**Kick-off: small robotic lawn mower**

Our customer, a large garden-tool brand, wants a battery robotic lawn mower for family gardens whose owners no longer want to mow. We supply it complete, 60,000 a year. The price is talked down every year, so we aim at a factory cost of 160 euros.

We are a plastics moulder with a hand assembly line. There is no tool money for left and right versions of the same thing. Turned or milled metal comes from outside, so it must stay rare.

What it must do:

- Keep a 500 m² lawn cut, working at most 12 hours a day, on slopes up to 35%.
- Cut at any height from 25 to 45 mm, set by hand in clear steps, with the cut level at every setting.
- Run on 18 V, draw 25 W on average while mowing, and last 1.1 hours on a charge.
- Stay within 620 x 420 x 250 mm and 8.5 kg. One person carries it, with the hand at least 100 mm from the blades.
- Live outdoors all season in sun, rain and wet grass, and be hosed down: IPX5.
- Bring the blades to rest within 2 s when someone presses stop or lifts either end. Safety follows IEC 60335-2-107.
- Survive being turned over for cleaning and put down hard. Allow 10 g.

What it must fit:

- The customer's boundary wire, which carries a signal round the lawn.
- The customer's charging station. Its tongue is 54 mm wide and 10 mm thick, with its underside 166 mm above the ground. Two contacts on the underside, 26 mm apart, give 21 V and 1 A.

The first talks with the customer are about safety and cost, so settle the layout with those two in view.

**Design reasoning**

### What the lawn asks for

- **Area.** A 160 mm cut at 0.36 m/s for 1.1 h sweeps 0.16 x 0.36 x 3,960 = 228 m². With about 2 h of charging between runs, 12 hours give about 880 m², 1.8 times the lawn. Random driving needs that surplus.
- **Slope.** The mower weighs 7.3 kg, or 72 N. On 35% the slope takes 24 N and rolling on grass about 7 N. At a wheel radius of 104 mm, that is 31 x 0.104 / 2 = 1.6 Nm a wheel.
- **Energy.** 25 W for 1.1 h is 27.5 Wh. Five cells of 2.0 Ah hold 18 x 2.0 = 36 Wh.
- **Rough handling.** 10 g puts about 290 N on a drive wheel and 170 N on the rear wheel.

### Where the wheels, motors and blades go

| Question | Chosen | Alternative | Why it loses |
|---|---|---|---|
| Support | two driven front wheels, one swivel wheel behind | two swivel wheels | with one, it tips sideways only at about 80% slope; a second adds a stem, bushes and a wheel |
| Drive | small motor, 90:1 spur gears | motor in the hub | it would need 1.6 Nm directly, 46 times what a 42 mm motor gives |
| Motor position | 62 mm behind the axle | on the axle line | the motors reach to 34 mm from the centre, and the battery there reaches 50 |
| Cutter | disc with three swinging blades | rigid steel bar, 160 x 18 x 2 | the bar carries about 3 J at 2,400 rpm and can't fold; one 2.5 g blade carries 0.3 J |
| Height setting | motor and disc slide upright | motor on a 135 mm arm | 30 mm of travel tilts it by 6° each way, 18 mm across the cut |

The centre of mass is estimated at 61 mm behind the axle and 120 mm high. Facing downhill, the mower therefore stands up to 61/120 = 51%. On 35%, braking harder than (0.48 - 0.33) x 9.81 = 1.5 m/s² lifts the tail, so the drives must brake more gently.

The wheels measure 208 mm over the lugs. The gearboxes reach 54 mm below the axle and so clear the ground by 50 mm; a 150 mm wheel would leave 21.

### Torque at each axis

| Axis | Needs | Has |
|---|---|---|
| Drive wheel | 1.6 Nm | 0.035 x 90.3 x 0.75 = 2.4 Nm rated, 4.1 peak |
| Blade disc | about 0.06 Nm (estimate) | 0.08 Nm rated, 0.15 peak |
| Height dial | about 0.05 Nm to hold the unit's 8 N | about 0.1 Nm at the detent |

The three gear stages are 12/54, 12/54 and 13/58. At peak, the last mesh carries 4.1 / 0.03625 = 113 N on 6.6 mm of face. That is 113 / (6.6 x 1.25 x 0.3) = 46 MPa at the pinion's root, which leaves acetal little margin against fatigue, so the last two wheels are sintered steel. The first stays acetal; at peak its own pinion carries 0.06 x 4.5 / 0.006 = 45 N, or 45 / (5.4 x 1 x 0.3) = 28 MPa, so its fatigue life must be worked out before release.

A 6001 and a 608 bearing, 27 mm apart, carry the wheel shaft. At 290 N the 6001 takes about 560 N, a quarter of its static rating. The shaft's weakest section is the 8 mm clip groove: 3,700 Nmm / 50 mm³ = 74 MPa, under half of stainless 303's yield strength of at least 190 MPa; the mower's weight alone puts a tenth of that on the notch.

The gear case's outline and mounting are symmetrical top to bottom. Turned over, it serves the other side, so one set of tools makes both gearboxes. Shorting the motor phases does the braking, which saves a mechanical brake.

### A level cut from 20 to 50 mm

The blade motor sits in a moulded cup that slides on a stainless rod. A helical cam with 36 mm lead lifts it through 300° of dial, in steps of 5 mm. The bushes span 34 mm and the lifting finger is 25 mm off the rod. It would jam at a friction of 34 / (2 x 25) = 0.68, and oiled bronze has about 0.12. A slotted eye on a second rod stops the cup from turning.

At 2,400 rpm with three blades, the mower moves 3 mm between cuts. A rubber bellows closes the gap between cup and housing.

### Noticing a lift, a knock and a hand

The shell floats on four rubber posts, each on a sprung plunger with 6 mm of lift. A fixed shell with a front bumper would sense knocks only in front, and no lift. Magnets in the two front plungers report a lifted nose, and one in the shell's tail shows a knock to a three-axis sensor below it.

The tail needs its own sensor. Only 14 to 17 N rests on the rear wheel, while two springs at full lift already push 16 N. The tail can therefore leave the ground before the plungers have risen. So the rear stem drops 10 mm and takes a magnet away from its sensor.

The stop button opens a switch with two forced contacts. One cuts the motor drivers and the controller reads the other. The carrying grip lies inside the tail, 118 mm behind the blade circle. Fingers may reach more than 18 mm past its front edge, so a wall hangs from the contact holder and stops them at 325 - 215 = 110 mm. It stands behind the two outer leads, clear of the shell on its way down, and leaves the fingers about 26 mm to the inside of the tail. Lifted there, the chassis hangs from the posts' 1.8 mm barbs, whose pull-off force is still to be worked out.

### Meeting the station's tongue

The mower reverses in, because the nose takes the knocks. A funnel narrows from about 100 to 58 mm, so the tongue may arrive 20 mm off centre. The throat's corners have a radius of 1.5 mm, as much as the gap above the tongue; at 6 mm they would touch its square edges. Two spring strips press on its contacts with 3 N each.

### Materials and processes

| Pieces | Material | Process, and what it asks |
|---|---|---|
| Body, covers, hatch, button, dial | ASA, for sun | injection moulding; draft, hidden screws from below |
| Skirt, rear wheel, battery retainer | PP, UV-stabilised grade to be chosen | injection moulding; the wheel is one half used twice, welded |
| Drive wheels, blade guard | PP-GF30, likewise | injection moulding; wheel backs welded on |
| Lower and upper chassis | PC-ABS V0, around the battery | injection moulding; side slides for the gearbox ports |
| Gear cases, motor cup, disc | PA6-GF30 | injection moulding; gearbox bearing seats bored afterwards |
| Steel gears, disc hub | sintered steel, sintered stainless | pressed; straight teeth and holes |
| Wheel shaft | stainless 303 | turned and milled, the only such piece besides the blades' shoulder screw |
| Rear stem | stainless 304 | bent rod, threaded, with four drilled holes |
| Blades, strips | stainless 420, phosphor bronze | stamped |
| Posts, bellows | EPDM | pressed in split moulds |
| Plungers, drop arm, contact holder | PBT-GF30 | injection moulding; a side slide for the arm's magnet pocket |
| First gear, height cam, plunger caps | acetal | injection moulding; the cam's ramp winds less than one turn, so it draws straight |
| Four circuit boards | FR4 | machine soldering |

Motors, battery, display, keypad, bearings, seals, the stop switch and standard fasteners are bought.

### Wires

The main board lies behind the drive motors. Smaller boards sit in the nose, the tail and under the keypad. Inside the chassis, only the keypad board's lead crosses the joint, with a loop that lets the lid stand 150 mm above the tub. The stop and charging leads plug into two sealed M8 sockets in the rear wall. The blade motor's lead has slack for its 30 mm of travel.

### Building it and opening it again

1. Guide rods, sockets, height adjuster, blade motor, bellows and guard go into the tub.
2. The gearboxes follow. Both bearings are pressed onto the shaft outside the case, and the 608 then slides into its seat, so no press force passes through its balls.
3. Rear wheel, boards, battery, sealing cord and lid, with twelve screws outside the seal.
4. Dial, plungers, posts and drive wheels.
5. The shell snaps onto the posts. Its two leads are plugged in from below, and the disc comes last.

A blade changes with one screw. The battery needs the shell, the dial and the lid off, which is the price of one sealed chamber.

### Check against the brief

| Target | Verdict |
|---|---|
| 500 m² in 12 h | 880 m² swept by calculation; coverage to be tested |
| 35% slope | torque met, standing met at rest; uphill grip needs a friction of about 0.68, more than wet grass usually gives: the 4 mm lugs must be made to bite deeper, then tested |
| 25 to 45 mm, level, in steps | met: 20 to 50 mm in steps of 5 |
| 18 V, 25 W, 1.1 h | 36 Wh against 27.5; average draw to be tested |
| 620 x 420 x 250 mm | met: about 550 x 371 x 224 |
| 8.5 kg | met: 7.3 kg |
| Hand 100 mm from blades | 110 mm at the wall in front of the grip; to be tested, as a flat hand may still pass under the wall's lower edge. That is at 80 mm and the skirt's at 79, so the wall must reach lower, with room for the rear stem that turns close under it |
| IPX5 | to be tested, first at the bellows, dial and plungers |
| Blades still in 2 s, IEC 60335-2-107 | to be tested |
| 10 g | wheel shaft met for an upright landing; rear stem to be worked out at its pin holes; sideways blows, lying upside down and the whole mower to be tested |
| Boundary wire | pickup coils in nose and tail; to be tested |
| Station | 2 mm free at each side and 177.5 - 176 = 1.5 mm above, with corners that clear the tongue's square edges; docking to be tested |
| 60,000 a year, shared tools, little cut metal | met: gearboxes and wheels are alike on both sides, one kind of turned shaft and screw |
| 160 euros | not costed: parts and assembly must be priced before release; served by shared tools, sintered gears and electrical braking |

Weak spots:

- The disc's motor driver sits in a sealed chamber; its temperature is to be tested.
- The posts' stiffness decides how light a knock is felt; it must be matched to the sensor's 0.7 mT per mm.
- Several mouldings have sharp inside corners and shut-offs to settle with the toolmaker.

design.py (build123d, millimetres) builds the pieces and their assembly, and ends with product, the parts list, where each made piece names the folder of its shop programs. Its other words: bodies: what moves as one, the first standing still; joins: how the copies of a body hold; joints: a tree, each at 0 in the pose drawn; holds_by: the pair that keeps a setting, or hand, or load; lifted: off the floor for this move; stops: copies that meet at the end of a range; couples: gears, screws, belts and cables; followers: pushed along until they touch; rolls: how it runs on the floor; springs: their two ends; cables: drawn only; order: each copy with the way it comes from, and how far; show: about six seconds of the product at work; along: threaded on before the wire is fixed; yearly: how many are made in a year; spec: the ratings, loads, sizes and flows of such a product; drives: what moves each axis; tools: tool points with their payload. Part 1 of 3:

FILE: design.py
"""Robotic lawn mower with two driven front wheels, a rear swivel wheel and a three-blade disc.

x runs toward the tail and z up; the origin is on the ground under the drive axle.
"""
import functools
import math

from build123d import *


WALL, BODY_WALL, COVER_WALL = 3.0, 3.5, 3.5
SEAM = 0.5  # gap between neighbouring covers
SIDES = (-1, 1)

# Body, nose to tail: x, y of the belt line; inset and height of the shoulder; inset of the flat deck
BODY_ROWS = [
    (-191, 0, 9, 156, 25), (-186, 52, 9, 156, 25), (-171, 106, 10, 156, 26), (-148, 146, 10, 157, 27),
    (-112, 172, 8, 159, 27), (-55, 183, 5, 162, 26), (20, 185, 5, 167, 27), (92, 180, 6, 172, 29),
    (168, 168, 9, 176, 34), (248, 145, 12, 181, 45), (307, 115, 13, 187, 53), (342, 77, 13, 192, 54),
    (355, 38, 12, 194, 55), (358, 0, 12, 195, 56)]
BODY_FOOT = 30  # the outer wall runs straight down to here, with draft, and is trimmed
DECK_Z, DECK_SLOPE = 174, 0.07  # the deck over the axle, and its rise toward the tail
BUMPER_TOP, BUMPER_STEP, BUMPER_Y = 134, 3, (104, 150)
CREASE_Z, CREASE_SLOPE = 108, 0.09
ARCH = [(-106, 47), (-92, 80), (89, 108), (108, 52)]  # lower edge over the wheel: x, z
HEM = [(129, 52), (170, 132), (344, 165)]  # lower edge over the skirt: x, z
CHIN = [(124, 47), (108, 62)]  # notch under the nose: y, z
TAIL_NOTCH = [(81, 160), (64, 187)]  # y, z
WHEEL_WINDOW = [(-108, 128, 4), (-108, 162, 8), (-55, 174, 150), (25, 176, 300), (99, 169, 6), (99, 128, 4)]
PIP_D, PIP_HIGH, PIP_PITCH, PIP_TOP, PIP_ROWS, PIP_COLUMNS = 3.4, 0.8, (22, 5), 130, 9, 8
PANEL_LINE_Y = 146
TUCK_Z, TUCK_DEEP, TUCK_Y = 85, 1.7, 110  # under the pips the bumper leans back
FENDER_Y, FENDER_R = 123, 102  # the wall behind each wheel

# Top, nose to tail: x, y, z of the cover's lower edge; x, y, z of the trim's outer edge; x, y of the hatch's edge
TOP_ROWS = [
    (-170, 0, 166, -126, 0, 192, -97, 0), (-165, 47, 166, -122, 20, 192, -95, 14), (-151, 94, 166, -113, 39, 193, -89, 27),
    (-130, 131, 166, -98, 56, 196, -79, 39), (-98, 153, 168, -76, 69, 199, -62, 49), (-52, 161, 172, -43, 76, 203, -36, 54),
    (-2, 162, 175, 0, 78, 206, 2, 56), (48, 160, 179, 47, 78, 208, 47, 56), (96, 155, 182, 94, 77, 208, 93, 55),
    (143, 146, 185, 139, 75, 208, 138, 53), (190, 130, 189, 182, 71, 207, 178, 52), (234, 105, 193, 218, 62, 206, 208, 46),
    (267, 71, 197, 243, 46, 206, 229, 33), (285, 37, 199, 254, 24, 206, 238, 17), (291, 0, 200, 258, 0, 206, 241, 0)]
LIP_HIGH, LIP_WIDE = 4.5, 3.5
HUMP_R, HUMP_Y, HUMP_FALL, HUMP_BLEND = 120, 159, 0.47, 14  # the humps are turned about the axle
CROWN_TOP, CROWN_R = (90, 220), (2200, 480)  # the hatch's summit (x, z), and its radii along and across
SEAM_X = 179
SLOT = [(196, 49.5), (245, 44.5), (300, 41.5)]  # room for the rear panel and the stop button: x, y
TAIL_X, PANEL_R, BUTTON_R = 182, (59, 75.5), (77, 110)  # the panel's bevel and the button are arcs about one centre
RIPPLE_X, RIPPLE_R = 105, (17, 26, 35)
DOT_ROWS, DOT_PITCH = ((3.5, 2.4), (6.5, 1.9), (9.5, 1.3)), 6  # inset and diameter of the border's dots, which fade inward
NOTCH_X, NOTCH_R, FINGER_CUP = -93, 16, (-89, 24, 204)  # the hatch's notch; x, diameter and top of the cup under it

# Skirt: how far it leans in, and its four steps (x at the top edge)
SKIRT_ROWS = [(44, 13, 19, 2), (82, 9, 20, 3), (120, 4, 16, 7), (158, 1, 3, 0), (196, 1, 9, 12)]  # z; inset at the first step, the last step and the tail
SKIRT_FOOT = [(129, 51), (235, 73), (360, 79)]
SKIRT_STEPS, STEP_DEEP, STEP_SLANT = (198, 234, 270, 302), 4, 0.5
PORT_Z, PORT_MOUTH, PORT_THROAT, PORT_X = 170, (120, 26), (58, 15), 336
PORT_CORNER = 1.5  # the throat's corners clear the square edges of the station's tongue
GRIP_X, GRIP_Z = 333, 106  # the carrying grip, a ledge inside the tail, 118 behind the blades
GRIP_WALL = (323, 325, 64, 80)  # stops the fingers 110 behind the blades: x of its two faces, half its width, its lower edge

# Drive wheels
AXLE_Z, TYRE_R, WHEEL_Y, WHEEL_W = 104, 100, 165, 28
LUGS, LUG_W, SPOKES, SPOKE_W = 16, 3.4, 6, 15
TRIM_R, TRIM_LINE, SPOKE_ENDS = 88, 4.3, (28, 42)
WHEEL_WALL, POCKET_DEEP, POCKET_R, NUT_SEAT = 4, 9, 34, 11
TRIM_SUNK, TRIM_THICK = 1.3, 2.2
PEG_D, PEG_R, STAKE_HEAD = 3, 35, (5, 1.2)  # a peg locates each spoke of the trim, and one on each arc is staked inside the wheel
WHEEL_POSE = {-1: -55, 1: -101}

# Screws that cut their own thread: diameter, length, head across, head high, pilot hole, clearance hole
LARGE, MEDIUM, SMALL = (4.2, 16, 8.0, 3.5, 3.3, 4.6), (3.5, 13, 6.6, 2.9, 2.7, 3.9), (2.9, 9.5, 5.5, 2.4, 2.3, 3.2)

# Fastening of the covers, the hatch and the stop button
SPRUE_X = 135
TOWER_D, PAD_THICK, PILOT_DEEP, BOSS_D = 12, 3.5, 10.4, 7
TOWER_CUP = (7.5, 9.2, 2.5)  # each tower takes its cover's boss in a cone: floor, mouth, depth
COVER_SCREWS = [(-149, 16, 168), (-105, 88, 176), (-45, 113, 187.5), (55, 112, 189), (185, 88, 191), (252, 52, 192.6)]
TRIM_SCREWS, TRIM_LEG = [(-88, 47, 194), (16, 66, 200), (120, 65, 201.5), (195, 60, 199.3)], (233, 50.5)
PANEL_RIB_X = 233  # the button's upper stop lies between the panel's rear screws
PANEL_SCREWS = [(191, 36, 202.5), (PANEL_RIB_X, 27, 201)]
SKIRT_SCREWS, EAR_HOLE = [(238, 117, 142), (305, 76, 155)], 4.8  # x, y, z of the ear's top
DECK_WINDOW = [(-76, 53, 20), (120, 53, 14)]
HATCH_WALL, HATCH_PIVOT, HATCH_PIN_D, HATCH_CRADLE = 3, (158, 207), 7, (53.8, 57.8)
HATCH_OPEN = 100  # past upright, so that its weight keeps it open
HATCH_RIB, HATCH_ARM = (49.2, 51.2), (9, 26)  # y of a side rib; open, the rib's arm stands so far ahead of the pivot and reaches so far down
HATCH_REST, CATCH_SUNK = (-83, 21, 206.3), 0.4  # two pairs of magnets hold it shut with about 7 N
BUTTON_PIVOT, BUTTON_PIN_D, BUTTON_PRESS, BUTTON_CRADLE, BUTTON_STOP = (205, 200), 4, 3.3, (19, 22.5), (275, 17)
LEVER_W, LEVER_THICK, LEVER_RIB, BUTTON_SPRING_X, BUTTON_SPRING_Z = 36, 3, 7, 274, (195, 207)
# The stop switch sits in the same moulding as the button's pivot and stops, so it floats with them.
# The lever presses it by 2.8; its contacts are forced open after 1.2, and it has 3.7 to give.
SWITCH_X, SWITCH_D, SWITCH_PAD, SWITCH_BODY, SWITCH_TRAVEL = 253, 12, (187.4, 192.4), (15, 18), (-3.7, 0.3)
LEVER_Z = BUTTON_PIVOT[1] - LEVER_THICK / 2

# Chassis
TUB_PLAN = [(-156, 52, 14), (-134, 72, 14), (185, 72, 60), (262, 58, 16)]  # inside of the rim: x, y, corner radius
TUB_BOTTOM, RIM_Z, RIM_WIDE, CORD_D, CORD_OUT, GROOVE = 75, 138, 9.4, 4, 4.7, (4.4, 2.8)
TUB_WALL = 3.5
FLOOR_Z = TUB_BOTTOM + TUB_WALL
FLOOR_RIBS, WALL_RIBS = (-105, -80, -55, -30, 30, 208, 232), (-95, -65, -30, 20, 105, 155, 175)
RIM_SCREWS = [(-170, 26), (-116, 86), (0, 86), (116, 86), (180, 86), (276, 40)]
HOOD_X, HOOD_TOP, CONSOLE_TOP = -115, 158, 196
CONSOLE_PLAN = [(-64, 42, 14), (110, 42, 14)]
LCD_X, LCD_SIZE, LCD_SCREWS, KEYPAD = -34, (34, 62, 4), [(-56, 24), (-12, 24)], (-58, 44, 35)
BATTERY_X, BATTERY, RETAINER_Y, RETAINER_Z = 0, (22, 100, 70), 60, 135
BATTERY_PAD, PAD_Y, PAD_GAP = (16, 16, 3), 38, 2
BOARD_THICK = 1.6
MAIN_BOARD, MAIN_SIZE, MAIN_HOLES = (169, 0, 134), (102, 124), [(-28, 56), (28, 56)]
PANEL_BOARD, PANEL_SIZE, PANEL_HOLES = (12, 0, CONSOLE_TOP - TUB_WALL - 8), (30, 58), [(0, 24)]
# The nose's Hall switches close over 63 mT and open under 30 mT; a lift magnet gives 85 mT at rest and 11 mT lifted.
NOSE_BOARD, NOSE_SIZE, NOSE_HOLES = (-135, 0, 115.2), (28, 102), [(0, 24)]
# The tail board stands in slots, with its chips toward the rear wall. Its Hall switch closes over 9.5 mT and opens under 3 mT; the castor's magnet
# gives 16 mT standing and 1.4 mT dropped. Its three-axis sensor sees 9 mT of the shell's magnet, and 0.7 mT sideways for each mm that the shell is pushed.
TAIL_BOARD_X, TAIL_SIZE, TAIL_SLOT_HIGH, TAIL_PLAY = 255, (74, 48), 20, 0.1
BUMP_AT, BUMP_MAGNET = (257, 18, 166), (10, 5)
SOCKET_Y, SOCKET_Z, SOCKET_D, SOCKET_FLANGE, PLUG_LONG = 36, 108, 8, 3.5, 32  # M8 sockets in the rear wall, for the stop and the charging lead
VENT_AT = (175, -37)  # over the buzzer
# The station's tongue, 54 x 10, slides on the holder's rails and bends each strip down by 3.5, with 3 N
HOLDER_SCREWS, HOLDER_Z, HOLDER_THICK, HOLDER_END, RAIL_HIGH, STRIP_AT = [(250, 30)], 160, 2.5, 330, 3.5, (277, 13)
STRIP_W, STRIP_THICK, STRIP_LEGS, STRIP_BENDS, STRIP_R, TAG_THICK = 10, 0.5, (5, 34, 13), (11, -45), 2, 0.3
HOLDER_TOP = HOLDER_Z + HOLDER_THICK

# Body mounts, each a rubber post on a sprung plunger
MOUNTS = [(-135, 42, 143), (215, 42, 162)]  # x, y, z of the cap's seat
WELL_D, WELL_DEEP, CAP_SCREW_Y, CAP_THICK, PLUNGER_D, POST_FOOT, POST_HIGH, LIFT = 23, 22, 18, 2.5, 10, 4, 23, 6
SOCKET_THICK, NECK_D, POST_BARB, POST_SPIGOT, LARGE_WASHER, MAGNET = 2.5, 17, 1.8, (6.4, 2.5), (12, 4.3, 1), (6, 3)
FLANGE_R, WELL_KEY = 10.7, (9.3, 2, 11)  # two keys in each well hold the plunger against its screw: inner radius, width, height
WELL_RING, WELL_RING_SEAT, STEM_SEAL = (WELL_D, 1.5), (26.7, 1.15), (14, 3)  # an O-ring under the cap and a lip seal on the stem keep the well dry

# Wheel gearbox, three spur stages, z outward from the case's back
CASE_Y, CASE_DEEP, CASE_WALL = 92, 29.5, 3.2
LID_CORD_D, LID_GROOVE = 2, (-0.15, 2.3, 1.3)  # the groove's two sides, from the case's inside, and its depth
BEARING_SEATS = (22, 27.92)  # bored after moulding: the 608 slides into the case (H7), the 6001 is pressed into the lid
CASE_PLAN = [(-86, 14, 20), (-62, 51, 30), (41, 38, 32)]
CASE_EARS, LID_SCREWS = [(-97, 15), (52, 15)], [(-10, 49.6), (-10, -49.6), (-79.5, 33.5), (-79.5, -33.5), (46, 0)]
STAGES = [(0.8, 12, 54, 0.4), (1, 12, 54, 0.4), (1.25, 13, 58, 0.3)]  # module, pinion, wheel, profile shift
GEAR_Z = [(5.8, 12), (6.5, 11.5, 19.2), (13.4, 18.8, 26.6), (20, 27)]
BACKLASH, GEAR_PIN, GEAR_BUSH = 0.14, (5, 30), (7, 5)
SPANS = [m * (a + b) / 2 for m, a, b, _ in STAGES]
PIN_Y = SPANS[1] / 2
PIN_X = -math.sqrt(SPANS[2] ** 2 - PIN_Y**2)
MOTOR_X = PIN_X - math.sqrt(SPANS[0] ** 2 - PIN_Y**2)
PORT_AT, EAR_BOSSES = -MOTOR_X, [(-x, AXLE_Z + z) for x, half in CASE_EARS for z in (-half, half)]  # in the tub; behind the axle, the motors bring the centre of mass to 61 behind it
MOTOR_D, MOTOR_LONG, MOTOR_PCD, SPIGOT_D, PORT_RING_SEAT = 42, 58, 28, 46, (51, 1.6)
SHAFT_D, GEAR_SEAT_D, WHEEL_SEAT_D, SEAT_FLATS, COLLAR_D, JOURNAL_D, SHAFT_START, SHAFT_END = 12, 10, 11.5, 8.5, 15, 8, 3.5, 74
CLIP_GROOVE = (8, GEAR_Z[3][0] - 1.05, GEAR_Z[3][0])  # for a DIN 6799 clip of size 8
HUB_Z = (47.5, WHEEL_Y - NUT_SEAT - CASE_Y)
SEAT_END = HUB_Z[1] - 0.2  # the washer squeezes the hub by 0.2 and then bears on the shaft
SEAL_Z, THREAD_RELIEF = 39, (6.2, 2.5)

# Cutting unit, set to 45 mm
DISC_X, CUT_Z, CUT_HEIGHTS, CUT_R = 135, 45, (20, 50), 80
CUT_RANGE = [height - CUT_Z for height in CUT_HEIGHTS]
DISC_R, BLADE_PIVOT_R, BLADE, BLADE_PLAY, BLADE_HOLE = 70, 56, (35, 18, 0.6), 0.4, 5.8
PLATE_R = 29.5
BLADE_TIP = math.sqrt(CUT_R**2 - (BLADE[1] / 2) ** 2) - BLADE_PIVOT_R
DISC_Z = CUT_Z + BLADE[2] + BLADE_PLAY
HUB_BOTTOM, HUB_TOP, HUB_PCD = DISC_Z + WALL, CUT_Z + 11.5, 22
CUP_R, CUP_Z, CUP_TOP, LEAD_NOTCH = 30.6, CUT_Z + 15, CUT_Z + 80, 14
FINGER_Z, FINGER_W, FINGER_GAP, FINGER_BOTTOM = CUT_Z + 71, 4, 3.8, CUT_Z + 62
# The cup slides with two bushes on a rod beside the cam, and a slotted eye on a second rod keeps it from turning.
# The bushes span 34 and the finger lifts 25 from them: it would jam at a friction of 0.68, and oiled bronze has 0.12.
ROD, ROD_AT, ROD_FOOT, ROD_BOSS_TOP, SLEEVE_Z = (8, 80), (-39, 25), TUB_BOTTOM + 2.5, 91.5, (CUT_Z + 74, CUT_Z + 104)
COLLAR_TOP, CUP_PLAY = 84, 1  # the collar round the cup's opening in the tub
BUSH = (12, 16, 6, 2)  # a collar bush for an 8 mm rod: outside, collar, seat's length, collar's thickness
SPINDLE_MOTOR, SPINDLE_PCD, SPINDLE_D, CLAMP_THICK, BELLOWS_SEAT = (52, 40), 36, 10, 1.5, 1.2
MOTOR_RING, MOTOR_RING_GROOVE = (44, 1.5), (2.1, 1.15)
GUARD_R, GUARD_SCREW_R, GUARD_RIB_DEEP = 88, 58, 8
BEAD_R, BEAD_HIGH = (28.4, 49), 0.4  # a bead on each flange of the bellows is squeezed by a quarter
CAM_X, CAM_R, CAM_LEAD, RAMP_THICK, COLUMN_D, DIAL_D = 78, (17, 21), 36, 3.2, 14, 42
DIAL_RANGE = [rise * 360 / CAM_LEAD for rise in CUT_RANGE]
DIAL_Z, DIAL_STEPS = CONSOLE_TOP + 0.3, 6
DETENT_R, BALL_D, DETENT_DEEP, DETENT_FITTED = 19.6, 5, 1.2, 11  # a sprung ball in a square vee holds each step of 5 mm
VEE_DEEP = DETENT_DEEP + BALL_D / 2 * (math.sqrt(2) - 1)
BALL_AT = (CAM_X - DETENT_R, 0, DIAL_Z + DETENT_DEEP - BALL_D / 2)
DETENT_FLOOR = BALL_AT[2] - BALL_D / 2 - DETENT_FITTED

# Rear swivel wheel
SWIVEL_X, TRAIL, CASTOR_R, CASTOR_W, CASTOR_HUB, CASTOR_RIBS = 288, 25, 32, 46, 14, 20
STEM_D, STEM_BEND, STEM_SIDE, STEM_KNEE, STEM_TOP, AXLE_END = 8, 10, 30, 70, 156, -27
SWIVEL_BOSS, STEM_PIN = (99, RIM_Z), (3, 16, 0.6)
WASHER, HUB_PLAY = 1.6, 0.3
STEM_PIN_Z, AXLE_PIN_Y = SWIVEL_BOSS[0] - BUSH[3] - WASHER - STEM_PIN[0] / 2, CASTOR_HUB + HUB_PLAY + WASHER + STEM_PIN[0] / 2
# Whenever the tail leaves the ground the stem drops, and takes an arm with a magnet away from the tail board
CASTOR_DROP, ARM_THICK, ARM_REACH, ARM_MAGNET_Z, ARM_FORK_TOP = 10, 4.5, 22.5, 91.5, 116
ARM_TOP = STEM_PIN_Z - STEM_PIN[0] / 2 - HUB_PLAY
ARM_PIN_Z, TOP_PIN_Z = ARM_TOP - ARM_THICK - STEM_PIN[0] / 2, SWIVEL_BOSS[1] + BUSH[3] + CASTOR_DROP + STEM_PIN[0] / 2

# Springs: outside diameter, wire, active coils, free length
PLUNGER_SPRING, BUTTON_SPRING, DETENT_SPRING = (16.8, 1, 4, 27), (8, 0.7, 5, 17), (4.6, 0.5, 8, 16)


def unit(angle, r=1.0):
    return (r * math.cos(math.radians(angle)), r * math.sin(math.radians(angle)))


def ease(t):
    t = min(max(t, 0), 1)
    return t * t * (3 - 2 * t)


def mirrored(half):
    """A closed outline from its half on the +y side."""
    return [*half, *[(x, -y) for x, y in half[::-1] if y]]


def both(points):
    return [(x, side * y, *rest) for x, y, *rest in points for side in SIDES]


def rod(d, z0, z1, at=(0, 0)):
    return Solid.make_cylinder(d / 2, abs(z1 - z0), Plane((*at, min(z0, z1))))


def post(d, root, tip, at=(0, 0), draft=0.7):
    """A drafted boss or pin, d across at its tip."""
    high = abs(tip - root)
    return Solid.make_cone(d / 2 + high * math.tan(math.radians(draft)), d / 2, high, Plane((*at, root), z_dir=(0, 0, tip - root)))


def brick(x0, x1, y0, y1, z0, z1):
    return Solid.make_box(abs(x1 - x0), abs(y1 - y0), abs(z1 - z0), Plane((min(x0, x1), min(y0, y1), min(z0, z1))))


def rib(x0, x1, y0, y1, root, tip, draft=0.6):
    """A drafted rib, as large as given at its tip."""
    (x0, x1), (y0, y1) = sorted((x0, x1)), sorted((y0, y1))
    ends = ((root, abs(tip - root) * math.tan(math.radians(draft))), (tip, 0))
    return Solid.make_loft([Wire.make_polygon([(x0 - g, y0 - g, z), (x1 + g, y0 - g, z), (x1 + g, y1 + g, z), (x0 - g, y1 + g, z)]) for z, g in ends], ruled=True)


def outline(points, radius=0):
    """A flat face through points; a third number in a point is that corner's own radius."""
    with BuildSketch() as sketch:
        add(Face(Wire.make_polygon([p[:2] for p in points])))
        for point in points:
            if r := point[2] if len(point) > 2 else radius:
                fillet(sketch.vertices().sort_by_distance((*point[:2], 0))[0], r)
    face = sketch.face()
    return face if face.normal_at().Z > 0 else -face


def prism(face, start, end, plane=Plane.XY):
    return Solid.extrude(plane.offset(start) * face, plane.z_dir * (end - start))


def grown(plan, by=0.0):
    """A convex outline, given by the corners (x, y, radius) of its +y half from front to rear, moved outward."""
    corners = [*plan, *[(x, -y, r) for x, y, r in plan[::-1]]]
    spots = [Vector(x, y) for x, y, _ in corners]
    normals = [(b - a).normalized().rotate(Axis.Z, 90) for a, b in zip(spots, spots[1:] + spots[:1])]
    moved = [p + (normals[k - 1] + normals[k]) * by / (1 + normals[k - 1].dot(normals[k])) for k, p in enumerate(spots)]
    return outline([(p.X, p.Y, corner[2] + by) for p, corner in zip(moved, corners)])


def tapered(plan, *levels):
    """That outline through levels of (z, how far it is moved outward)."""
    return Solid.make_loft([grown(plan, by).outer_wire().translate((0, 0, z)) for z, by in levels], ruled=True)


def around(count, radius, start=0.0, at=(0, 0)):
    return [(at[0] + x, at[1] + y) for x, y in (unit(start + 360 * k / count, radius) for k in range(count))]


def flatted(d, across, z0, z1, flats=2):
    """A round with one or two flats; across is the size over them."""
    low = -across / 2 if flats == 2 else d / 2 - across
    return (rod(d, z0, z1) & brick(low, across / 2 if flats == 2 else d, -d, d, z0, z1)).solid()


def sideways(shape, x=0.0, z=0.0, side=1):
    """A shape drawn along z, laid along +y or -y through x, z."""
    return Location((x, 0, z), (-90 * side, 0, 0)) * shape


def turned(profile, at=(0, 0)):
    """A profile of (radius, z) revolved about an upright axis."""
    return Solid.revolve(Face(Wire.make_polygon([(r, 0, z) for r, z in profile])), 360, Axis.Z).translate((*at, 0))


def ring(points):
    """A smooth closed curve in four parts; the number of points is a multiple of eight."""
    count = len(points)
    at = lambda k: Vector(*points[k % count])
    way = lambda k: ((at(k + 1) - at(k - 1)) * 8 - at(k + 2) + at(k - 2)) / 12
    steps = list(range(count // 4 + 1))
    return Wire([Edge.make_spline([at(k + i) for i in steps], [way(k), way(k + steps[-1])], parameters=steps, scale=False) for k in range(count // 8, count, count // 4)])


def skin(*bands, caps=True):
    """A solid sewn from lofted bands; each band is a list of closed rings of points."""
    faces = [face for band in bands for face in Shell.make_loft([ring(r) for r in band], ruled=len(band) == 2).faces()]
    if caps:
        faces += [Face(ring(bands[0][0])), Face(ring(bands[-1][-1]))]
    return Solid(Shell(faces))


def stations(rows, columns, per=4):
    """Points on the smooth closed curve through (x, y, z) columns of a table, from the tail round by +y."""
    half = [Vector(*(0 if c is None else row[c] for c in columns)) for row in rows[::-1]]
    ways = [Vector(0, half[1].Y, 0), Vector(0, -half[-2].Y, 0)]
    curve = Edge.make_spline(half, ways, parameters=list(range(len(half))), scale=False).geom_adaptor()
    side = [Vector(curve.Value(k / per)) for k in range(per * (len(half) - 1) + 1)]
    return side + [Vector(p.X, -p.Y, p.Z) for p in side[-2:0:-1]]


def inward(points):
    """The level direction into a closed outline at each of its points."""
    runs = [points[(k + 1) % len(points)] - points[k - 1] for k in range(len(points))]
    return [Vector(-run.Y, run.X).normalized() for run in runs]


def lifted(point, z):
    return Vector(point.X, point.Y, z)


def between(a, b, t, rise=0.0):
    return [p + (q - p) * t + Vector(0, 0, rise) for p, q in zip(a, b)]


def deck_z(x):
    return DECK_Z + DECK_SLOPE * x


def crown_z(x, y):
    return CROWN_TOP[1] - (x - CROWN_TOP[0]) ** 2 / (2 * CROWN_R[0]) - y * y / (2 * CROWN_R[1])


def under_crown(sunk=0.0):
    """All that lies under the surface of the hatch and the rear panel."""
    x, length, width = CROWN_TOP[0], 200, 85
    net = [[(x + i * length, j * width, CROWN_TOP[1] - sunk + (1 - 2 * i * i) * length**2 / (2 * CROWN_R[0]) + (1 - 2 * j * j) * width**2 / (2 * CROWN_R[1]))
            for j in (-1, 0, 1)] for i in (-1, 0, 1)]
    return Solid.extrude(Face.make_bezier_surface(net), (0, 0, -70))


def bead(spot, out, d, high):
    """A ball whose cap, d across, stands so high out of a face at a spot."""
    r = (d * d / 4 + high * high) / (2 * high)
    return Solid.make_sphere(r, Plane(spot + out * (high - r), x_dir=-out, z_dir=out.cross(Vector(0, 1, 0))))


# ---- Outer surfaces


@functools.cache
def belt():
    points = stations(BODY_ROWS, (0, 1, None))
    return points, inward(points)


@functools.cache
def body_form(wall=0.0):
    """The body's outside, or with a wall the room in it."""
    foot, crease, step, cheek, corner, brow, deck = rings = [[] for _ in range(7)]
    for p, n, shoulder, flat in zip(*belt(), stations(BODY_ROWS, (2, 1, 3)), stations(BODY_ROWS, (4, 1, None))):
        nose = ease((BUMPER_Y[1] - abs(p.Y)) / (BUMPER_Y[1] - BUMPER_Y[0])) * (p.X < 0)
        z = CREASE_Z + CREASE_SLOPE * p.X + 30 * ease((p.X - 60) / 240)
        z += (BUMPER_TOP - z) * nose
        proud = 0.4 + (BUMPER_STEP - 0.4) * ease(-p.X / 170)
        edge = p + n * flat.X
        top = shoulder.Z - wall
        foot.append(lifted(p + n * (wall - 0.011 * (z - BODY_FOOT)), BODY_FOOT - wall))
        crease.append(lifted(p + n * wall, z - wall / 3))
        step.append(lifted(p + n * (wall + proud), z + 4 - wall / 3))
        r = 2.5 - wall / 2
        cheek.append(lifted(p + n * (wall + shoulder.X - 0.15 * r), top - r))
        corner.append(lifted(p + n * (wall + shoulder.X + 0.2 * r), top - 0.2 * r))
        brow.append(lifted(p + n * (wall + shoulder.X + r), top + 0.2 * r))
        deck.append(lifted(edge, deck_z(edge.X) - wall))
    belly = [p - n * 0.6 for p, n in zip(between(step, cheek, 0.5), belt()[1])]
    return skin([foot, crease], [crease, step], [step, belly, cheek], [cheek, corner, brow], [brow, between(brow, deck, 0.5, 0.4), deck])


def hem_cut(gap=0.0):
    """All that lies under the body's lower edge."""
    (x0, z0), (x1, z1), (x2, z2) = HEM
    edge = [(-260, ARCH[0][1]), (*ARCH[0], 9), (*ARCH[1], 7), (*ARCH[2], 8), (*ARCH[3], 6), (x0 + gap, z0, 5), (x1 + gap, z1 - gap, 26), (x2, z2 - gap), (420, z2 + 1 - gap)]
    (y0, low), (y1, high) = CHIN
    chin = outline([(y0 + 10, 0), (y0 + 10, low - 10), (y1, high, 10), (-y1, high, 10), (-y0 - 10, low - 10), (-y0 - 10, 0)])
    (y0, low), (y1, high) = TAIL_NOTCH
    tail = outline([(y0 - gap, low), (y1 - gap, high - gap, 9), (gap - y1, high - gap, 9), (gap - y0, low)])
    return prism(outline([*edge, (420, 0), (-260, 0)]), -240, 240, Plane.XZ).fuse(prism(chin, -260, -120, Plane.YZ), prism(tail, 322, 420, Plane.YZ))


@functools.cache
def top_edges():
    return stations(TOP_ROWS, (0, 1, 2)), stations(TOP_ROWS, (3, 4, 5)), [lifted(p, crown_z(p.X, p.Y)) for p in stations(TOP_ROWS, (6, 7, None))]


@functools.cache
def cover_rings():
    """The cover's top and underside, from the trim outward, and the three rings of its rolled lip."""
    edge, trim, _ = top_edges()
    start = [p - n * SEAM for p, n in zip(trim, inward(trim))]
    end = [p + n * LIP_WIDE + Vector(0, 0, LIP_HIGH) for p, n in zip(edge, inward(edge))]
    top = []
    for t in (k / 9 for k in range(10)):
        top.append([])
        for a, b in zip(start, end):
            p = a + (b - a) * t
            dome = a.Z + (b.Z - a.Z) * (0.6 * t + 0.4 * t * t)
            r = HUMP_R - HUMP_FALL * (math.hypot(HUMP_Y - abs(p.Y), 18) - 18)
            hump = AXLE_Z + math.sqrt(max(r * r - p.X * p.X, 0)) if r > 0 else 0
            near = max(1 - abs(hump - dome) / (2 * HUMP_BLEND), 0)
            top[-1].append(lifted(p, max(hump, dome) + HUMP_BLEND / 3 * near**3 * ease(3 * t)))

    def steep(i, k):
        along = top[i][(k + 1) % len(edge)] - top[i][k - 1]
        return 1 / abs(along.cross(top[min(i + 1, 9)][k] - top[max(i - 1, 0)][k]).normalized().Z)

    under = [[p - Vector(0, 0, COVER_WALL * steep(i, k)) for k, p in enumerate(row)] for i, row in enumerate(top)]
    lip = [[p - n * out - Vector(0, 0, down * steep(9, k)) for k, (p, n) in enumerate(zip(top[-1], inward(edge)))]
           for out, down in ((0.7 * LIP_WIDE, 0.35 * LIP_HIGH), (LIP_WIDE, LIP_HIGH), (0.3 * LIP_WIDE, LIP_HIGH))]
    return top, under, lip


def cover_bands():
    top, under, (roll, edge, heel) = cover_rings()
    return [top, [top[-1], roll, edge]], [[edge, heel], [heel, under[-1]], under[::-1], [under[0], top[0]]]


def trim_bands():
    _, outer, hatch = top_edges()
    ways = inward(hatch)
    lip = [p - n * (SEAM + 0.45) for p, n in zip(hatch, ways)]
    brow = [p - n * 3.5 - Vector(0, 0, 0.3) for p, n in zip(hatch, ways)]
    down = lambda points, by: between(points, points, 0, -by)
    return [[lip, brow], [brow, between(brow, outer, 0.5, 1.2), outer]], [
        [outer, down(outer, 2.6)], [down(outer, 2.6), between(brow, outer, 0.5, -1.6), down(lip, 2.6)], [down(lip, 2.6), lip]]


def slot(gap=0.0):
    return prism(outline(mirrored([(x, y - gap) for x, y in SLOT])), 100, 280)


def hatch_plan():
    return Face(ring([lifted(p, 0) for p in top_edges()[2]]))


def belt_y(x):
    side = sorted((p.X, p.Y) for p in belt()[0] if p.Y > 0)
    (x0, y0), (x1, y1) = next((a, b) for a, b in zip(side, side[1:]) if b[0] >= x)
    return y0 + (y1 - y0) * (x - x0) / (x1 - x0)


@functools.cache
def skirt_form(wall=0.0):
    """The skirt's outside, or with a wall the room in it: four steps a side, and a rounded tail with a waist."""
    sections = []
    for z, first, last, tail in SKIRT_ROWS:
        side = [(HEM[0][0] - 25 - wall, belt_y(HEM[0][0] - 25) - 1 - wall)]
        for k, top in enumerate(SKIRT_STEPS):
            x = top - STEP_SLANT * (150 - z) - 0.5 * wall
            inset = first + (last - first) * k / 3 + wall * (1.15 + 0.1 * k)
            side += [(x - 2, belt_y(x - 2) - inset), (x + 2, belt_y(x + 2) - inset - STEP_DEEP)]
        end = BODY_ROWS[-1][0] - tail - wall
        x, y = side[-1]
        bow = [(x, y), (end - 20 + 0.3 * wall, 79 - 0.6 * last - 0.8 * wall), (end - 3.5, 38), (end, 0)]
        sections.append(Wire([
            *Wire.make_polygon([(x, y, z) for x, y in side], close=False).edges(),
            Edge.make_spline([Vector(x, y, z) for x, y in mirrored(bow)], parameters=[0, 1.3, 2.1, 3, 3.9, 4.7, 6]),
            *Wire.make_polygon([*[(x, -y, z) for x, y in side[::-1]], (*side[0], z)], close=False).edges()]))
    return Solid.make_loft(sections)


def funnel(wall=0.0):
    """The charging opening in the tail."""
    ends = ((PORT_X - (0 if wall else 1), PORT_THROAT), (BODY_ROWS[-1][0] - 5, PORT_MOUTH), (BODY_ROWS[-1][0] + 5, (PORT_MOUTH[0] + 1, PORT_MOUTH[1] + 1)))
    faces = [Plane.YZ.offset(x) * outline([(i * (w / 2 + 2 * wall), PORT_Z + j * (h / 2 + wall)) for i, j in ((1, 1), (-1, 1), (-1, -1), (1, -1))], (PORT_CORNER if h == PORT_THROAT[1] else 0.4 * h) + wall) for x, (w, h) in ends]
    return Solid.make_loft([face.outer_wire() for face in faces], ruled=True)


def skirt_foot_cut():
    (x0, z0), bend, (x2, z2) = SKIRT_FOOT
    return prism(outline([(80, z0 - 2), (x0, z0), (*bend, 150), (x2, z2), (420, z2 + 3), (420, 0), (80, 0)]), -240, 240, Plane.XZ)


# ---- Shell


def hung_boss(shape, d, x, y, z):
    """A boss that hangs down to z from the wall over it."""
    point, way = min((hit for hit in shape.find_intersection_points(Axis((x, y, z), (0, 0, 1))) if hit[0].Z > z), key=lambda hit: hit[0].Z)
    return post(d, point.Z + d, z, (x, y), 1.2).split(Plane(point + (0, 0, 1.3), z_dir=way * math.copysign(1, way.Z)), Keep.BOTTOM), point.Z


def add_cover_bosses(blank, places):
    add([hung_boss(blank, BOSS_D, *place)[0] for place in both(places)])
    add([post(MEDIUM[4] - 0.1, z, z + PILOT_DEEP, (x, y), 0.6) for x, y, z in both(places)], mode=Mode.SUBTRACT)


def socket_form(x, y, seat, wall=0.0):
    top = seat + POST_FOOT + POST_HIGH + SOCKET_THICK
    return post(32 - 2 * wall, deck_z(x) - 4.5 - wall, top - wall * SOCKET_THICK / WALL, (x, y), 5)


def cradle(pivot, d, span, side, top, foot):
    """A cheek on the deck with an open notch for a pivot pin; top and foot are half its lengths."""
    x, z = pivot
    y0, y1 = (side * y for y in span)
    play = d / 2 + 0.15
    notch = sideways(rod(2 * play, -70, 70), x, z + 0.1).fuse(brick(x - play, x + play, -70, 70, z + 0.1, z + d))
    cheek = outline([(x - foot, deck_z(x - foot) - 1), (x + foot, deck_z(x + foot) - 1), (x + top, z + d / 2), (x - top, z + d / 2)])
    return (prism(cheek, -70, 70, Plane.XZ) & rib(x - 30, x + 30, y0, y1, deck_z(x) - 4, z + d / 2)).solid().cut(notch)


def swung(pivot, point, angle):
    """Where a point (x, z) comes to lie when it turns about a pivot along +y."""
    dx, dz, (c, s) = point[0] - pivot[0], point[1] - pivot[1], unit(angle)
    return pivot[0] + dx * c + dz * s, pivot[1] - dx * s + dz * c


def on_belt(y):
    """The point of the bumper's face at y, and the way out of it."""
    front = [(p, n) for p, n in zip(*belt()) if p.X < -100]
    (a, n), (b, _) = next(pair for pair in zip(front, front[1:]) if pair[1][0].Y <= y)
    return a + (b - a) * ((y - a.Y) / (b.Y - a.Y)), -n


def pips():
    for row in range(PIP_ROWS):
        count = PIP_COLUMNS + row % 2
        for k in range(count):
            y, z = (k - (count - 1) / 2) * PIP_PITCH[0], PIP_TOP - row * PIP_PITCH[1]
            point, out = on_belt(y)
            size = 1 - 0.35 * (y / 90) ** 2
            yield bead(lifted(point, z) + out * 0.011 * (BUMPER_TOP - z), out, size * PIP_D, size * PIP_HIGH)


def tuck():
    """The wedge that comes off the foot of the bumper; it runs out toward both sides."""
    sections = []
    for y in (TUCK_Y * k / 4 for k in range(-4, 5)):
        (point, out), deep = on_belt(y), TUCK_DEEP - (TUCK_DEEP + 0.3) * (y / TUCK_Y) ** 4
        face = lambda z, proud: lifted(point, z) + Vector(-(0.011 * (BUMPER_TOP - z) + proud) / abs(out.X), 0, 0)
        sections.append(Wire.make_polygon([face(TUCK_Z + 3, 0.25), face(CHIN[1][1] - 4, -deep), face(CHIN[1][1] - 4, 5), face(TUCK_Z + 3, 5)]))
    return Solid.make_loft(sections)


def fender(side):
    arch = sideways(rod(2 * FENDER_R, 0, 150), 0, AXLE_Z, side) & prism(outline([(x, z or deck_z(x) - 1.5) for x, z in ((-90, 0), (90, 0), (90, 220), (-90, 220))]), -150, 150, Plane.XZ)
    return (arch.solid() & rib(-95, 95, side * FENDER_Y, side * (FENDER_Y + 1.8), 160, 210)).solid()


def finger_cup(wall=0.0):
    """A hollow tower on the deck with a dished top, or with a wall the room in it."""
    x, d, top = FINGER_CUP
    r, foot = d / 2 - wall, deck_z(x) - (6 if wall else 1.5)
    rim = [(r, top - 7.5)] if wall else [(r, top), (r - 1.6, top), (r - 2.6, top - 4.6)]
    return turned([(0, foot), (r + 0.5, foot), *rim, (r / 2, top - 6.6 - wall), (0, top - 7 - wall)], (x, 0))

def make_body():
    screws = both(COVER_SCREWS + TRIM_SCREWS + PANEL_SCREWS)
    mounts = both(MOUNTS)
    cup_floor, cup_mouth, cup_deep = TOWER_CUP
    towers, hinge_x, sprue_top = [(x, y, z + cup_deep) for x, y, z in screws] + both([HATCH_REST]), HATCH_PIVOT[0], HATCH_PIVOT[1] + HATCH_PIN_D / 2
    button_stop = swung(BUTTON_PIVOT, (BUTTON_STOP[0], BUTTON_PIVOT[1]), BUTTON_PRESS)
    with BuildPart() as body:
        add(body_form())
        add(tuck(), mode=Mode.SUBTRACT)
        add([*pips(), *[socket_form(*m) for m in mounts]])
        add(body_form(BODY_WALL).fuse(*[socket_form(*m, WALL) for m in mounts]), mode=Mode.SUBTRACT)
        add(hem_cut(), mode=Mode.SUBTRACT)
        # End walls of the wheel wells, and the windows over the wheels and the console
        (x0, y0, _), (_, y1, _), *_, (x1, y2, _), _ = WHEEL_WINDOW
        add([rib(x, x + way * 2, side * y0, side * (y + reach), 185, 146) & body_form(WALL / 2) for side in SIDES
             for x, way, y, reach in ((x0 - 0.8, -1, y1, 6), (x1 + 0.8, 1, y2, 10))])
        add([prism(outline([(x, side * y, r) for x, y, r in WHEEL_WINDOW]), 150, 200) for side in SIDES], mode=Mode.SUBTRACT)
        add(prism(grown(DECK_WINDOW), 150, 200), mode=Mode.SUBTRACT)
        add([fender(side) for side in SIDES])
        # Towers for the covers' screws and the hatch's magnets, and bosses for the skirt's inserts
        add([post(TOWER_D, deck_z(x) - 1.5, z, (x, y), 1) for x, y, z in towers])
        add([post(MEDIUM[2] + 0.9, deck_z(x) - 5, z - PAD_THICK, (x, y), 1) for x, y, z in screws], mode=Mode.SUBTRACT)
        add([turned([(0, z), (cup_floor / 2, z), (cup_mouth / 2, z + cup_deep), (0, z + cup_deep)], (x, y)) for x, y, z in screws], mode=Mode.SUBTRACT)
        # The cup under the hatch's finger notch, with a drain
        add(finger_cup())
        add([finger_cup(2.4), rod(3, 150, FINGER_CUP[2], (FINGER_CUP[0], 0))], mode=Mode.SUBTRACT)
        for x, y, z in both([HATCH_REST]):
            floor = z - CATCH_SUNK - MAGNET[1]
            add([rod(MAGNET[0] + 0.1, floor, z, (x, y)), post(MEDIUM[2] + 0.9, deck_z(x) - 5, floor - 2, (x, y), 1)], mode=Mode.SUBTRACT)
        for x, y, z in both(SKIRT_SCREWS):
            boss, ceiling = hung_boss(body_form(BODY_WALL), 9.4, x, y, z)
            add(boss)
            add(turned([(0, z), (2.5, z), (2.5, z + 7), (2.15, ceiling - 0.5), (0, ceiling - 0.5)], (x, y)), mode=Mode.SUBTRACT)
        # Bearings of the hatch, a hollow for its tail, and the slots whose front ends stop its arms
        add(brick(hinge_x, hinge_x + 14, -HATCH_RIB[1] - 1, HATCH_RIB[1] + 1, deck_z(hinge_x) - 1.2, 195), mode=Mode.SUBTRACT)
        add([brick(hinge_x - HATCH_ARM[0], hinge_x + 21, side * (HATCH_RIB[0] - 1), side * (HATCH_RIB[1] + 1), 175, 195) for side in SIDES], mode=Mode.SUBTRACT)
        add([cradle(HATCH_PIVOT, HATCH_PIN_D, HATCH_CRADLE, side, 10, 23) for side in SIDES])
        # Bearings, lower stops and spring seat of the stop button
        add([cradle(BUTTON_PIVOT, BUTTON_PIN_D, BUTTON_CRADLE, side, 4.5, 5) for side in SIDES])
        add([rib(x - 3, x, y - 3, y + 3, deck_z(x) - 1, button_stop[1]) for x, y in both([BUTTON_STOP])])
        add(post(3.8, deck_z(SPRUE_X) - 1, sprue_top, (SPRUE_X, 0)))  # stub of the sprue
        add([rod(10, deck_z(BUTTON_SPRING_X) - 1, BUTTON_SPRING_Z[0], (BUTTON_SPRING_X, 0)), post(5.4, BUTTON_SPRING_Z[0], BUTTON_SPRING_Z[0] + 3, (BUTTON_SPRING_X, 0))])
        # Seat of the stop switch, and the hollow stem of the magnet that shows a collision
        *bump_at, bump_z = BUMP_AT
        add([rod(SWITCH_BODY[0] + 3, *SWITCH_PAD, (SWITCH_X, 0)), post(BUMP_MAGNET[0] + 3.4, deck_z(bump_at[0]) - 1.5, bump_z, bump_at)])
        add([rod(BUMP_MAGNET[0] + 0.1, bump_z, bump_z + BUMP_MAGNET[1], bump_at), post(BUMP_MAGNET[0] - 2, bump_z, deck_z(bump_at[0]) - 3, bump_at)], mode=Mode.SUBTRACT)
        add([*[rod(MEDIUM[5], z - PAD_THICK, z, (x, y)) for x, y, z in screws], *[rod(NECK_D, 150, 200, m[:2]) for m in mounts], rod(SWITCH_D + 0.2, 180, 200, (SWITCH_X, 0)),
             rod(2.6, 180, BUTTON_SPRING_Z[0] + 1, (BUTTON_SPRING_X, 0))], mode=Mode.SUBTRACT)
        # The line at each end of the bumper's panel
        for side in SIDES:
            point, out = on_belt(side * PANEL_LINE_Y)
            add(Solid.make_cylinder(0.6, 54, Plane(lifted(point, 40) + out * 0.85, z_dir=Vector(0, 0, 1) - out * 0.011)), mode=Mode.SUBTRACT)
    return body.part


def ledge(plan, x, z, thick=WALL):
    """A level ledge in the skirt, drafted along x; its top is at z over x."""
    lean = math.tan(math.radians(0.55))
    profile = outline([(x - 12, z - 12 * lean), (x + 65, z + 65 * lean), (x + 65, z - thick - 65 * lean), (x - 12, z - thick + 12 * lean)])
    return (prism(profile, -200, 200, Plane.XZ) & prism(outline(plan), z - 6, z + 3)).solid()


def ear_form(x, y, z, side):
    return ledge([(x - 9, side * (y - 6.5)), (x + 62, side * (y - 7.5)), (x + 62, side * 170), (x - 9, side * 170)], x, z)


def make_skirt():
    grip = ledge(mirrored([(GRIP_X, 100), (GRIP_X + 40, 100)]), GRIP_X, GRIP_Z)
    with BuildPart() as skirt:
        add(skirt_form())
        add(skirt_foot_cut(), mode=Mode.SUBTRACT)
        add(brick(0, HEM[0][0] + 2, -250, 250, 0, 250), mode=Mode.SUBTRACT)
        add(hem_cut(SEAM), mode=Mode.INTERSECT)
        add(skirt_form(WALL).cut(funnel(2.6), grip, *[ear_form(*screw, side) for screw in SKIRT_SCREWS for side in SIDES]), mode=Mode.SUBTRACT)
        add(funnel(), mode=Mode.SUBTRACT)
        add([rod(EAR_HOLE, z - WALL - 1, z + 1, (x, y)) for x, y, z in both(SKIRT_SCREWS)], mode=Mode.SUBTRACT)
    return skirt.part


def make_top_cover():
    outside, inside = cover_bands()
    blank = skin(*outside, *inside, caps=False)
    with BuildPart() as cover:
        add(blank)
        add(slot(), mode=Mode.SUBTRACT)
        add_cover_bosses(blank, COVER_SCREWS)
    return cover.part


def make_trim():
    outside, inside = trim_bands()
    blank = skin(*outside, *inside, caps=False)
    x, z = HATCH_PIVOT
    with BuildPart() as trim:
        add(blank)
        add(slot(), mode=Mode.SUBTRACT)
        add_cover_bosses(blank, TRIM_SCREWS)
        # Legs that stand its two ends on the deck, and keepers over the hatch's pins
        add([hung_boss(blank, 3.2, *at, deck_z(at[0] + 1.6))[0] for at in both([TRIM_LEG])])
        add([rib(x - 4, x + 4, side * (HATCH_CRADLE[0] + 1.2), side * HATCH_CRADLE[1], 213.8, z + HATCH_PIN_D / 2 + 0.3) for side in SIDES])
    return trim.part


def dots(start, end):
    """The dotted border of the hatch and the rear panel, between two x."""
    edge = hatch_plan().outer_wire()
    count = 2 * round(edge.length / DOT_PITCH / 2)
    for row, (inset, d) in enumerate(DOT_ROWS):
        for k in range(count):
            t = (k + row / 2) / count
            p = edge.position_at(t) + edge.tangent_at(t).rotate(Axis.Z, 90) * inset
            if start < p.X < end and math.hypot(p.X - NOTCH_X, p.Y) > NOTCH_R + 4 and (p.X < SLOT[0][0] or abs(p.Y) < 45):
                yield bead(lifted(p, crown_z(p.X, p.Y)), Vector(0, 0, -1), d, d / 5)


def ripple(r):
    """A shallow ring groove that follows the crown."""
    return turned([(r - 0.2, 214), (r + 0.2, 214), (r + 2, 222), (r - 2, 222)], (RIPPLE_X, 0)).cut(under_crown(0.5))


def hatch_arm():
    """Corners (x, z) of the arm that ends a side rib. Its lower edge stands upright against the deck when the hatch is open."""
    (x, z), (ahead, reach) = HATCH_PIVOT, HATCH_ARM
    heel, tip = (swung(HATCH_PIVOT, (x - ahead, z - down), -HATCH_OPEN) for down in (0, reach))
    return [heel, tip, (tip[0] - 0.1, tip[1] + 6), (SEAM_X - 1, 213.6), (SEAM_X - 1, 219)]


def hatch_rib(side):
    low = hatch_arm()[0][1]
    profile = outline([(-35.2, 219), (-35, 210), (90, low), *hatch_arm()])
    wedge = rib(-40, 190, side * HATCH_RIB[0], side * HATCH_RIB[1], 219, low - 0.5, 0.55)
    return ((prism(profile, -70, 70, Plane.XZ) & wedge).solid() & under_crown(1)).solid()


def make_hatch():
    x, z = HATCH_PIVOT
    with BuildPart() as hatch:
        extrude(Plane.XY.offset(200) * hatch_plan(), 30, dir=(0, 0, 1))
        add(under_crown(), mode=Mode.INTERSECT)
        add(turned([(0, 212), (NOTCH_R + 3, 212), (NOTCH_R + 1, 214.9), (0, 214.9)], (NOTCH_X, 0)) & brick(NOTCH_X + 3, 0, -30, 30, 200, 220))
        add(under_crown(HATCH_WALL), mode=Mode.SUBTRACT)
        add([brick(SEAM_X, 300, -80, 80, 190, 240), rod(2 * NOTCH_R, 190, 240, (NOTCH_X, 0))], mode=Mode.SUBTRACT)
        add([ripple(r) for r in RIPPLE_R], mode=Mode.SUBTRACT)
        add(list(dots(-100, SEAM_X - 2)), mode=Mode.SUBTRACT)
        # Side ribs, the cross rib with a pivot pin at each end, and two feet that hold magnets
        add([hatch_rib(side) for side in SIDES])
        add(rib(x - 0.9, x + 0.9, -HATCH_RIB[0] - 1, HATCH_RIB[0] + 1, 219, z - 4.5) & under_crown(1))
        add([sideways(rod(HATCH_PIN_D, HATCH_RIB[0] + 1, HATCH_CRADLE[1]), x, z, side) for side in SIDES])
        add([brick(x - 4.2, x + 4.2, side * (HATCH_RIB[0] + 1), side * (HATCH_RIB[1] + 1.3), 212.9, 214.5) for side in SIDES])
        add([sideways(rod(2.4, HATCH_RIB[1] + 1, HATCH_CRADLE[1]), x, z, side) for side in SIDES], mode=Mode.SUBTRACT)
        for *at, foot in both([HATCH_REST]):
            add(post(8.8, crown_z(*at) - 1.5, foot, at))
            add(rod(MAGNET[0] + 0.1, foot, foot + CATCH_SUNK + MAGNET[1], at), mode=Mode.SUBTRACT)
    return hatch.part


def panel_form(wall=0.0):
    (flat, rim), low = PANEL_R, 203.5
    bevel = turned([(0, low - wall), (rim - wall, low - wall), (rim - wall - 0.1, 207 - wall * 0.7), (flat - 20 - wall * 0.4, 225 - wall * 0.9), (0, 225)], (TAIL_X, 0))
    return (bevel & under_crown(wall)).solid()


def make_rear_panel():
    x, z = BUTTON_PIVOT
    plan = [(SEAM_X + 1.6, 51.2), *[(x, y - SEAM) for x, y in SLOT]]
    sides = [Wire.make_polygon([(x, y, z) for x, y in mirrored([(x, y - lean) for x, y in plan])]) for z, lean in ((200, 0), (225, 0.3))]
    with BuildPart() as panel:
        add(panel_form())
        add(panel_form(HATCH_WALL), mode=Mode.SUBTRACT)
        add(Solid.make_loft(sides, ruled=True), mode=Mode.INTERSECT)
        add(list(dots(SEAM_X + 4, 240)), mode=Mode.SUBTRACT)
        # Bosses, the keepers of the button's pins and its upper stop
        add_cover_bosses(panel.part, PANEL_SCREWS)
        add([rib(x - 4, x + 4, side * BUTTON_CRADLE[0], side * (BUTTON_CRADLE[1] - 1), 215, z + BUTTON_PIN_D / 2 + 0.3) for side in SIDES])
        add(rib(PANEL_RIB_X - 1, PANEL_RIB_X + 1, -14, 14, 213.7, z + LEVER_THICK / 2))
    return panel.part


def button_form(wall=0.0):
    (r0, r1), low = BUTTON_R, BUTTON_PIVOT[1]
    section = [(r0, low), (r0 + 0.1, 207), (r0 + 4, 207), (r0 + 7, 212.5), (r1 - 8, 210.5), (r1 - 0.1, 204), (r1, low)] if not wall else [
        (r0 + wall, low - 1), (r0 + wall + 0.1, 204.6), (r0 + 5.5, 204.6), (r0 + 8.5, 210), (r1 - 9, 208.1), (r1 - wall - 0.1, 203), (r1 - wall, low - 1)]
    across = outline(mirrored([(low - 2, 60), (201 - wall, 60), (205.5 - wall, 43), (210 - wall, 37 - wall / 2), (213.5 - wall, 0)]))
    plan = mirrored([(x, y - SEAM - wall) for x, y in SLOT[1:]])
    sides = Solid.make_loft([Wire.make_polygon([(x, y - math.copysign(lean, y), z) for x, y in plan]) for z, lean in ((195, 0), (215, 0.25))], ruled=True)
    arc = (turned(section, (TAIL_X, 0)) & sides).solid()
    return (arc & prism(across, -320, -230, Plane((0, 0, 0), (0, 0, 1), (-1, 0, 0)))).solid()


def make_stop_button():
    x, z = BUTTON_PIVOT
    seat, top = BUTTON_SPRING_Z[1], LEVER_Z + LEVER_THICK
    belly = outline([(x - 2, z), (x - 2, top + 2), (PANEL_RIB_X - 10, top + LEVER_RIB), (PANEL_RIB_X + 8, top + LEVER_RIB), (SWITCH_X, top + 1), (SWITCH_X, z)])
    with BuildPart() as button:
        add(button_form())
        add(button_form(2.4), mode=Mode.SUBTRACT)
        # Lever with two ribs against the spring's steady push, the ribs that land on the stops, pins and spring seat
        add(brick(x - 3, 265, -LEVER_W / 2, LEVER_W / 2, LEVER_Z, top) & rod(2 * BUTTON_R[0] + 4, 190, 210, (TAIL_X, 0)))
        add([prism(belly, -LEVER_W, LEVER_W, Plane.XZ) & rib(x - 3, SWITCH_X + 1, side * (LEVER_W / 2 - 2.8), side * (LEVER_W / 2 - 0.6), z, top + LEVER_RIB + 1) for side in SIDES])
        add([rib(255, 295, y - 0.8, y + 0.8, 213, z) & button_form(1.2) for _, y in both([BUTTON_STOP])])
        add(sideways(rod(BUTTON_PIN_D, -BUTTON_CRADLE[1], BUTTON_CRADLE[1]), x, z))
        add(rod(10, seat, seat + 2.8, (BUTTON_SPRING_X, 0)))
        add(post(5.4, seat + 0.1, seat - 3, (BUTTON_SPRING_X, 0)))
        add(rod(2.6, seat - 3, seat + 1.5, (BUTTON_SPRING_X, 0)), mode=Mode.SUBTRACT)
    return button.part


# ---- Body mounts, z from the cap's seat, but the rubber post's from its own foot


def make_rubber_post():
    """Its floor is clamped on the plunger under a large washer; its barbed neck snaps into the body."""
    top, neck, hole, bore = POST_HIGH, NECK_D / 2, POST_SPIGOT[0] / 2, LARGE_WASHER[0] / 2 + 0.2
    with BuildPart() as mount:
        add(turned([(hole, 0), (9.5, 0), (9.5, 3), (8.7, 6), (8.7, top - 6), (11.5, top - 2.5), (11.5, top), (neck, top), (neck, top + SOCKET_THICK),
                    (neck + POST_BARB, top + SOCKET_THICK), (neck + POST_BARB, top + 3.3), (7.8, top + 6.5), (bore + 0.2, top + 6.5), (bore, 3), (hole, 3)]))
    return mount.part


def make_plunger():
    r, floor, seat = PLUNGER_D / 2, -WELL_DEEP, MAGNET[0] / 2 + 0.05
    spigot, top, pilot = POST_SPIGOT[0] / 2, POST_FOOT + POST_SPIGOT[1], MEDIUM[4] / 2
    with BuildPart() as plunger:
        add(turned([(seat, floor), (FLANGE_R - 0.5, floor), (FLANGE_R, floor + 0.5), (FLANGE_R, floor + 3), (r + 0.16, floor + 3), (r - 0.05, POST_FOOT - 0.4), (r - 0.4, POST_FOOT),
                    (spigot, POST_FOOT), (spigot - 0.05, top), (pilot, top), (pilot, top - 12.8), (0, top - 12.8), (0, top - 14.8), (2.2, top - 14.8),
                    (2.4, floor + MAGNET[1]), (seat, floor + MAGNET[1])]))
        add([brick(-WELL_KEY[1] / 2 - 0.5, WELL_KEY[1] / 2 + 0.5, side * (WELL_KEY[0] - 0.6), side * WELL_D, floor, floor + 3) for side in SIDES], mode=Mode.SUBTRACT)
    return plunger.part


def make_plunger_cap():
    end = 3 - WELL_DEEP + LIFT
    with BuildPart() as cap:
        with BuildSketch():
            Circle(WELL_D / 2 + 3.5)
            SlotCenterToCenter(2 * CAP_SCREW_Y, 8, rotation=90)
            with Locations(*both([(0, CAP_SCREW_Y)])):
                Circle(SMALL[5] / 2, mode=Mode.SUBTRACT)
        extrude(amount=CAP_THICK)
        add([post(13.8, 0, end), rod(WELL_D - 0.3, -1.5, 0).cut(rod(WELL_D - 3.5, -2, 0))])
        add(rod(STEM_SEAL[0] + 4.5, CAP_THICK, POST_FOOT))
        add([post(PLUNGER_D + 0.35, end, POST_FOOT, draft=0.55), rod(STEM_SEAL[0] - 0.05, POST_FOOT - STEM_SEAL[1], POST_FOOT)], mode=Mode.SUBTRACT)
    return cap.part


# ---- Chassis


def board_holes(place, holes):
    return [(place[0] + x, y) for x, y in both(holes)]


def floor_posts():
    """Hollow posts on the tub's floor for the boards and the battery's retainer: place and height."""
    return [*[(at, MAIN_BOARD[2]) for at in board_holes(MAIN_BOARD, MAIN_HOLES)], *[(at, NOSE_BOARD[2]) for at in board_holes(NOSE_BOARD, NOSE_HOLES)],
            *[(at, RETAINER_Z) for at in both([(BATTERY_X, RETAINER_Y)])]]


def guard_screws():
    return around(4, GUARD_SCREW_R, 45, (DISC_X, 0))


def toward_wall(at):
    """The plane of a rim screw's lug, with x toward the tub."""
    x, y = at
    way = (0, -math.copysign(1, y)) if abs(y) > TUB_PLAN[1][1] else (-math.copysign(1, x), 0)
    return Plane((x, y, 0), x_dir=(*way, 0))


def tub_form(wall=0.0):
    low = -1.6 + TUB_WALL - wall
    return tapered(TUB_PLAN, (TUB_BOTTOM + wall, low - 2 + wall / 2), (TUB_BOTTOM + 2 + wall / 2, low), (RIM_Z, TUB_WALL - wall))


def bush_bore(low, high, at):
    """A bore with a seat for a collar bush at each end; it narrows toward the middle."""
    seat, deep = BUSH[0] / 2 - 0.04, BUSH[2] + 0.2
    return turned([(0, low), (seat, low), (seat, low + deep), (5.4, low + deep), (5.2, (low + high) / 2), (5.4, high - deep), (seat, high - deep), (seat, high), (0, high)], at)


def guide_rods():
    return [(DISC_X + x, y) for x, y in both([ROD_AT])]


def socket_place(side):
    """On the outside of the tub's rear wall, with z out of it."""
    lean = 1.6 / (RIM_Z - TUB_BOTTOM - 2)
    return Location((TUB_PLAN[-1][0] + TUB_WALL - lean * (RIM_Z - SOCKET_Z), side * SOCKET_Y, SOCKET_Z), (0, 90 + math.degrees(math.atan(lean)), 0))


def board_slot(closed, mouth):
    """The slot that the tail board stands in, drafted from its closed end and with a lead-in at its mouth."""
    x0, x1, y, way = TAIL_BOARD_X - TAIL_PLAY, TAIL_BOARD_X + BOARD_THICK + TAIL_PLAY, TAIL_SIZE[1] / 2 + TAIL_PLAY, math.copysign(1, mouth - closed)
    grow = 0.01 * abs(mouth - closed)
    levels = ((closed, 0), (mouth - 2 * way, grow), (mouth, grow + 0.8))
    return Solid.make_loft([Wire.make_polygon([(x0 - g, -y - g, z), (x1 + g, -y - g, z), (x1 + g, y + g, z), (x0 - g, y + g, z)]) for z, g in levels], ruled=True)
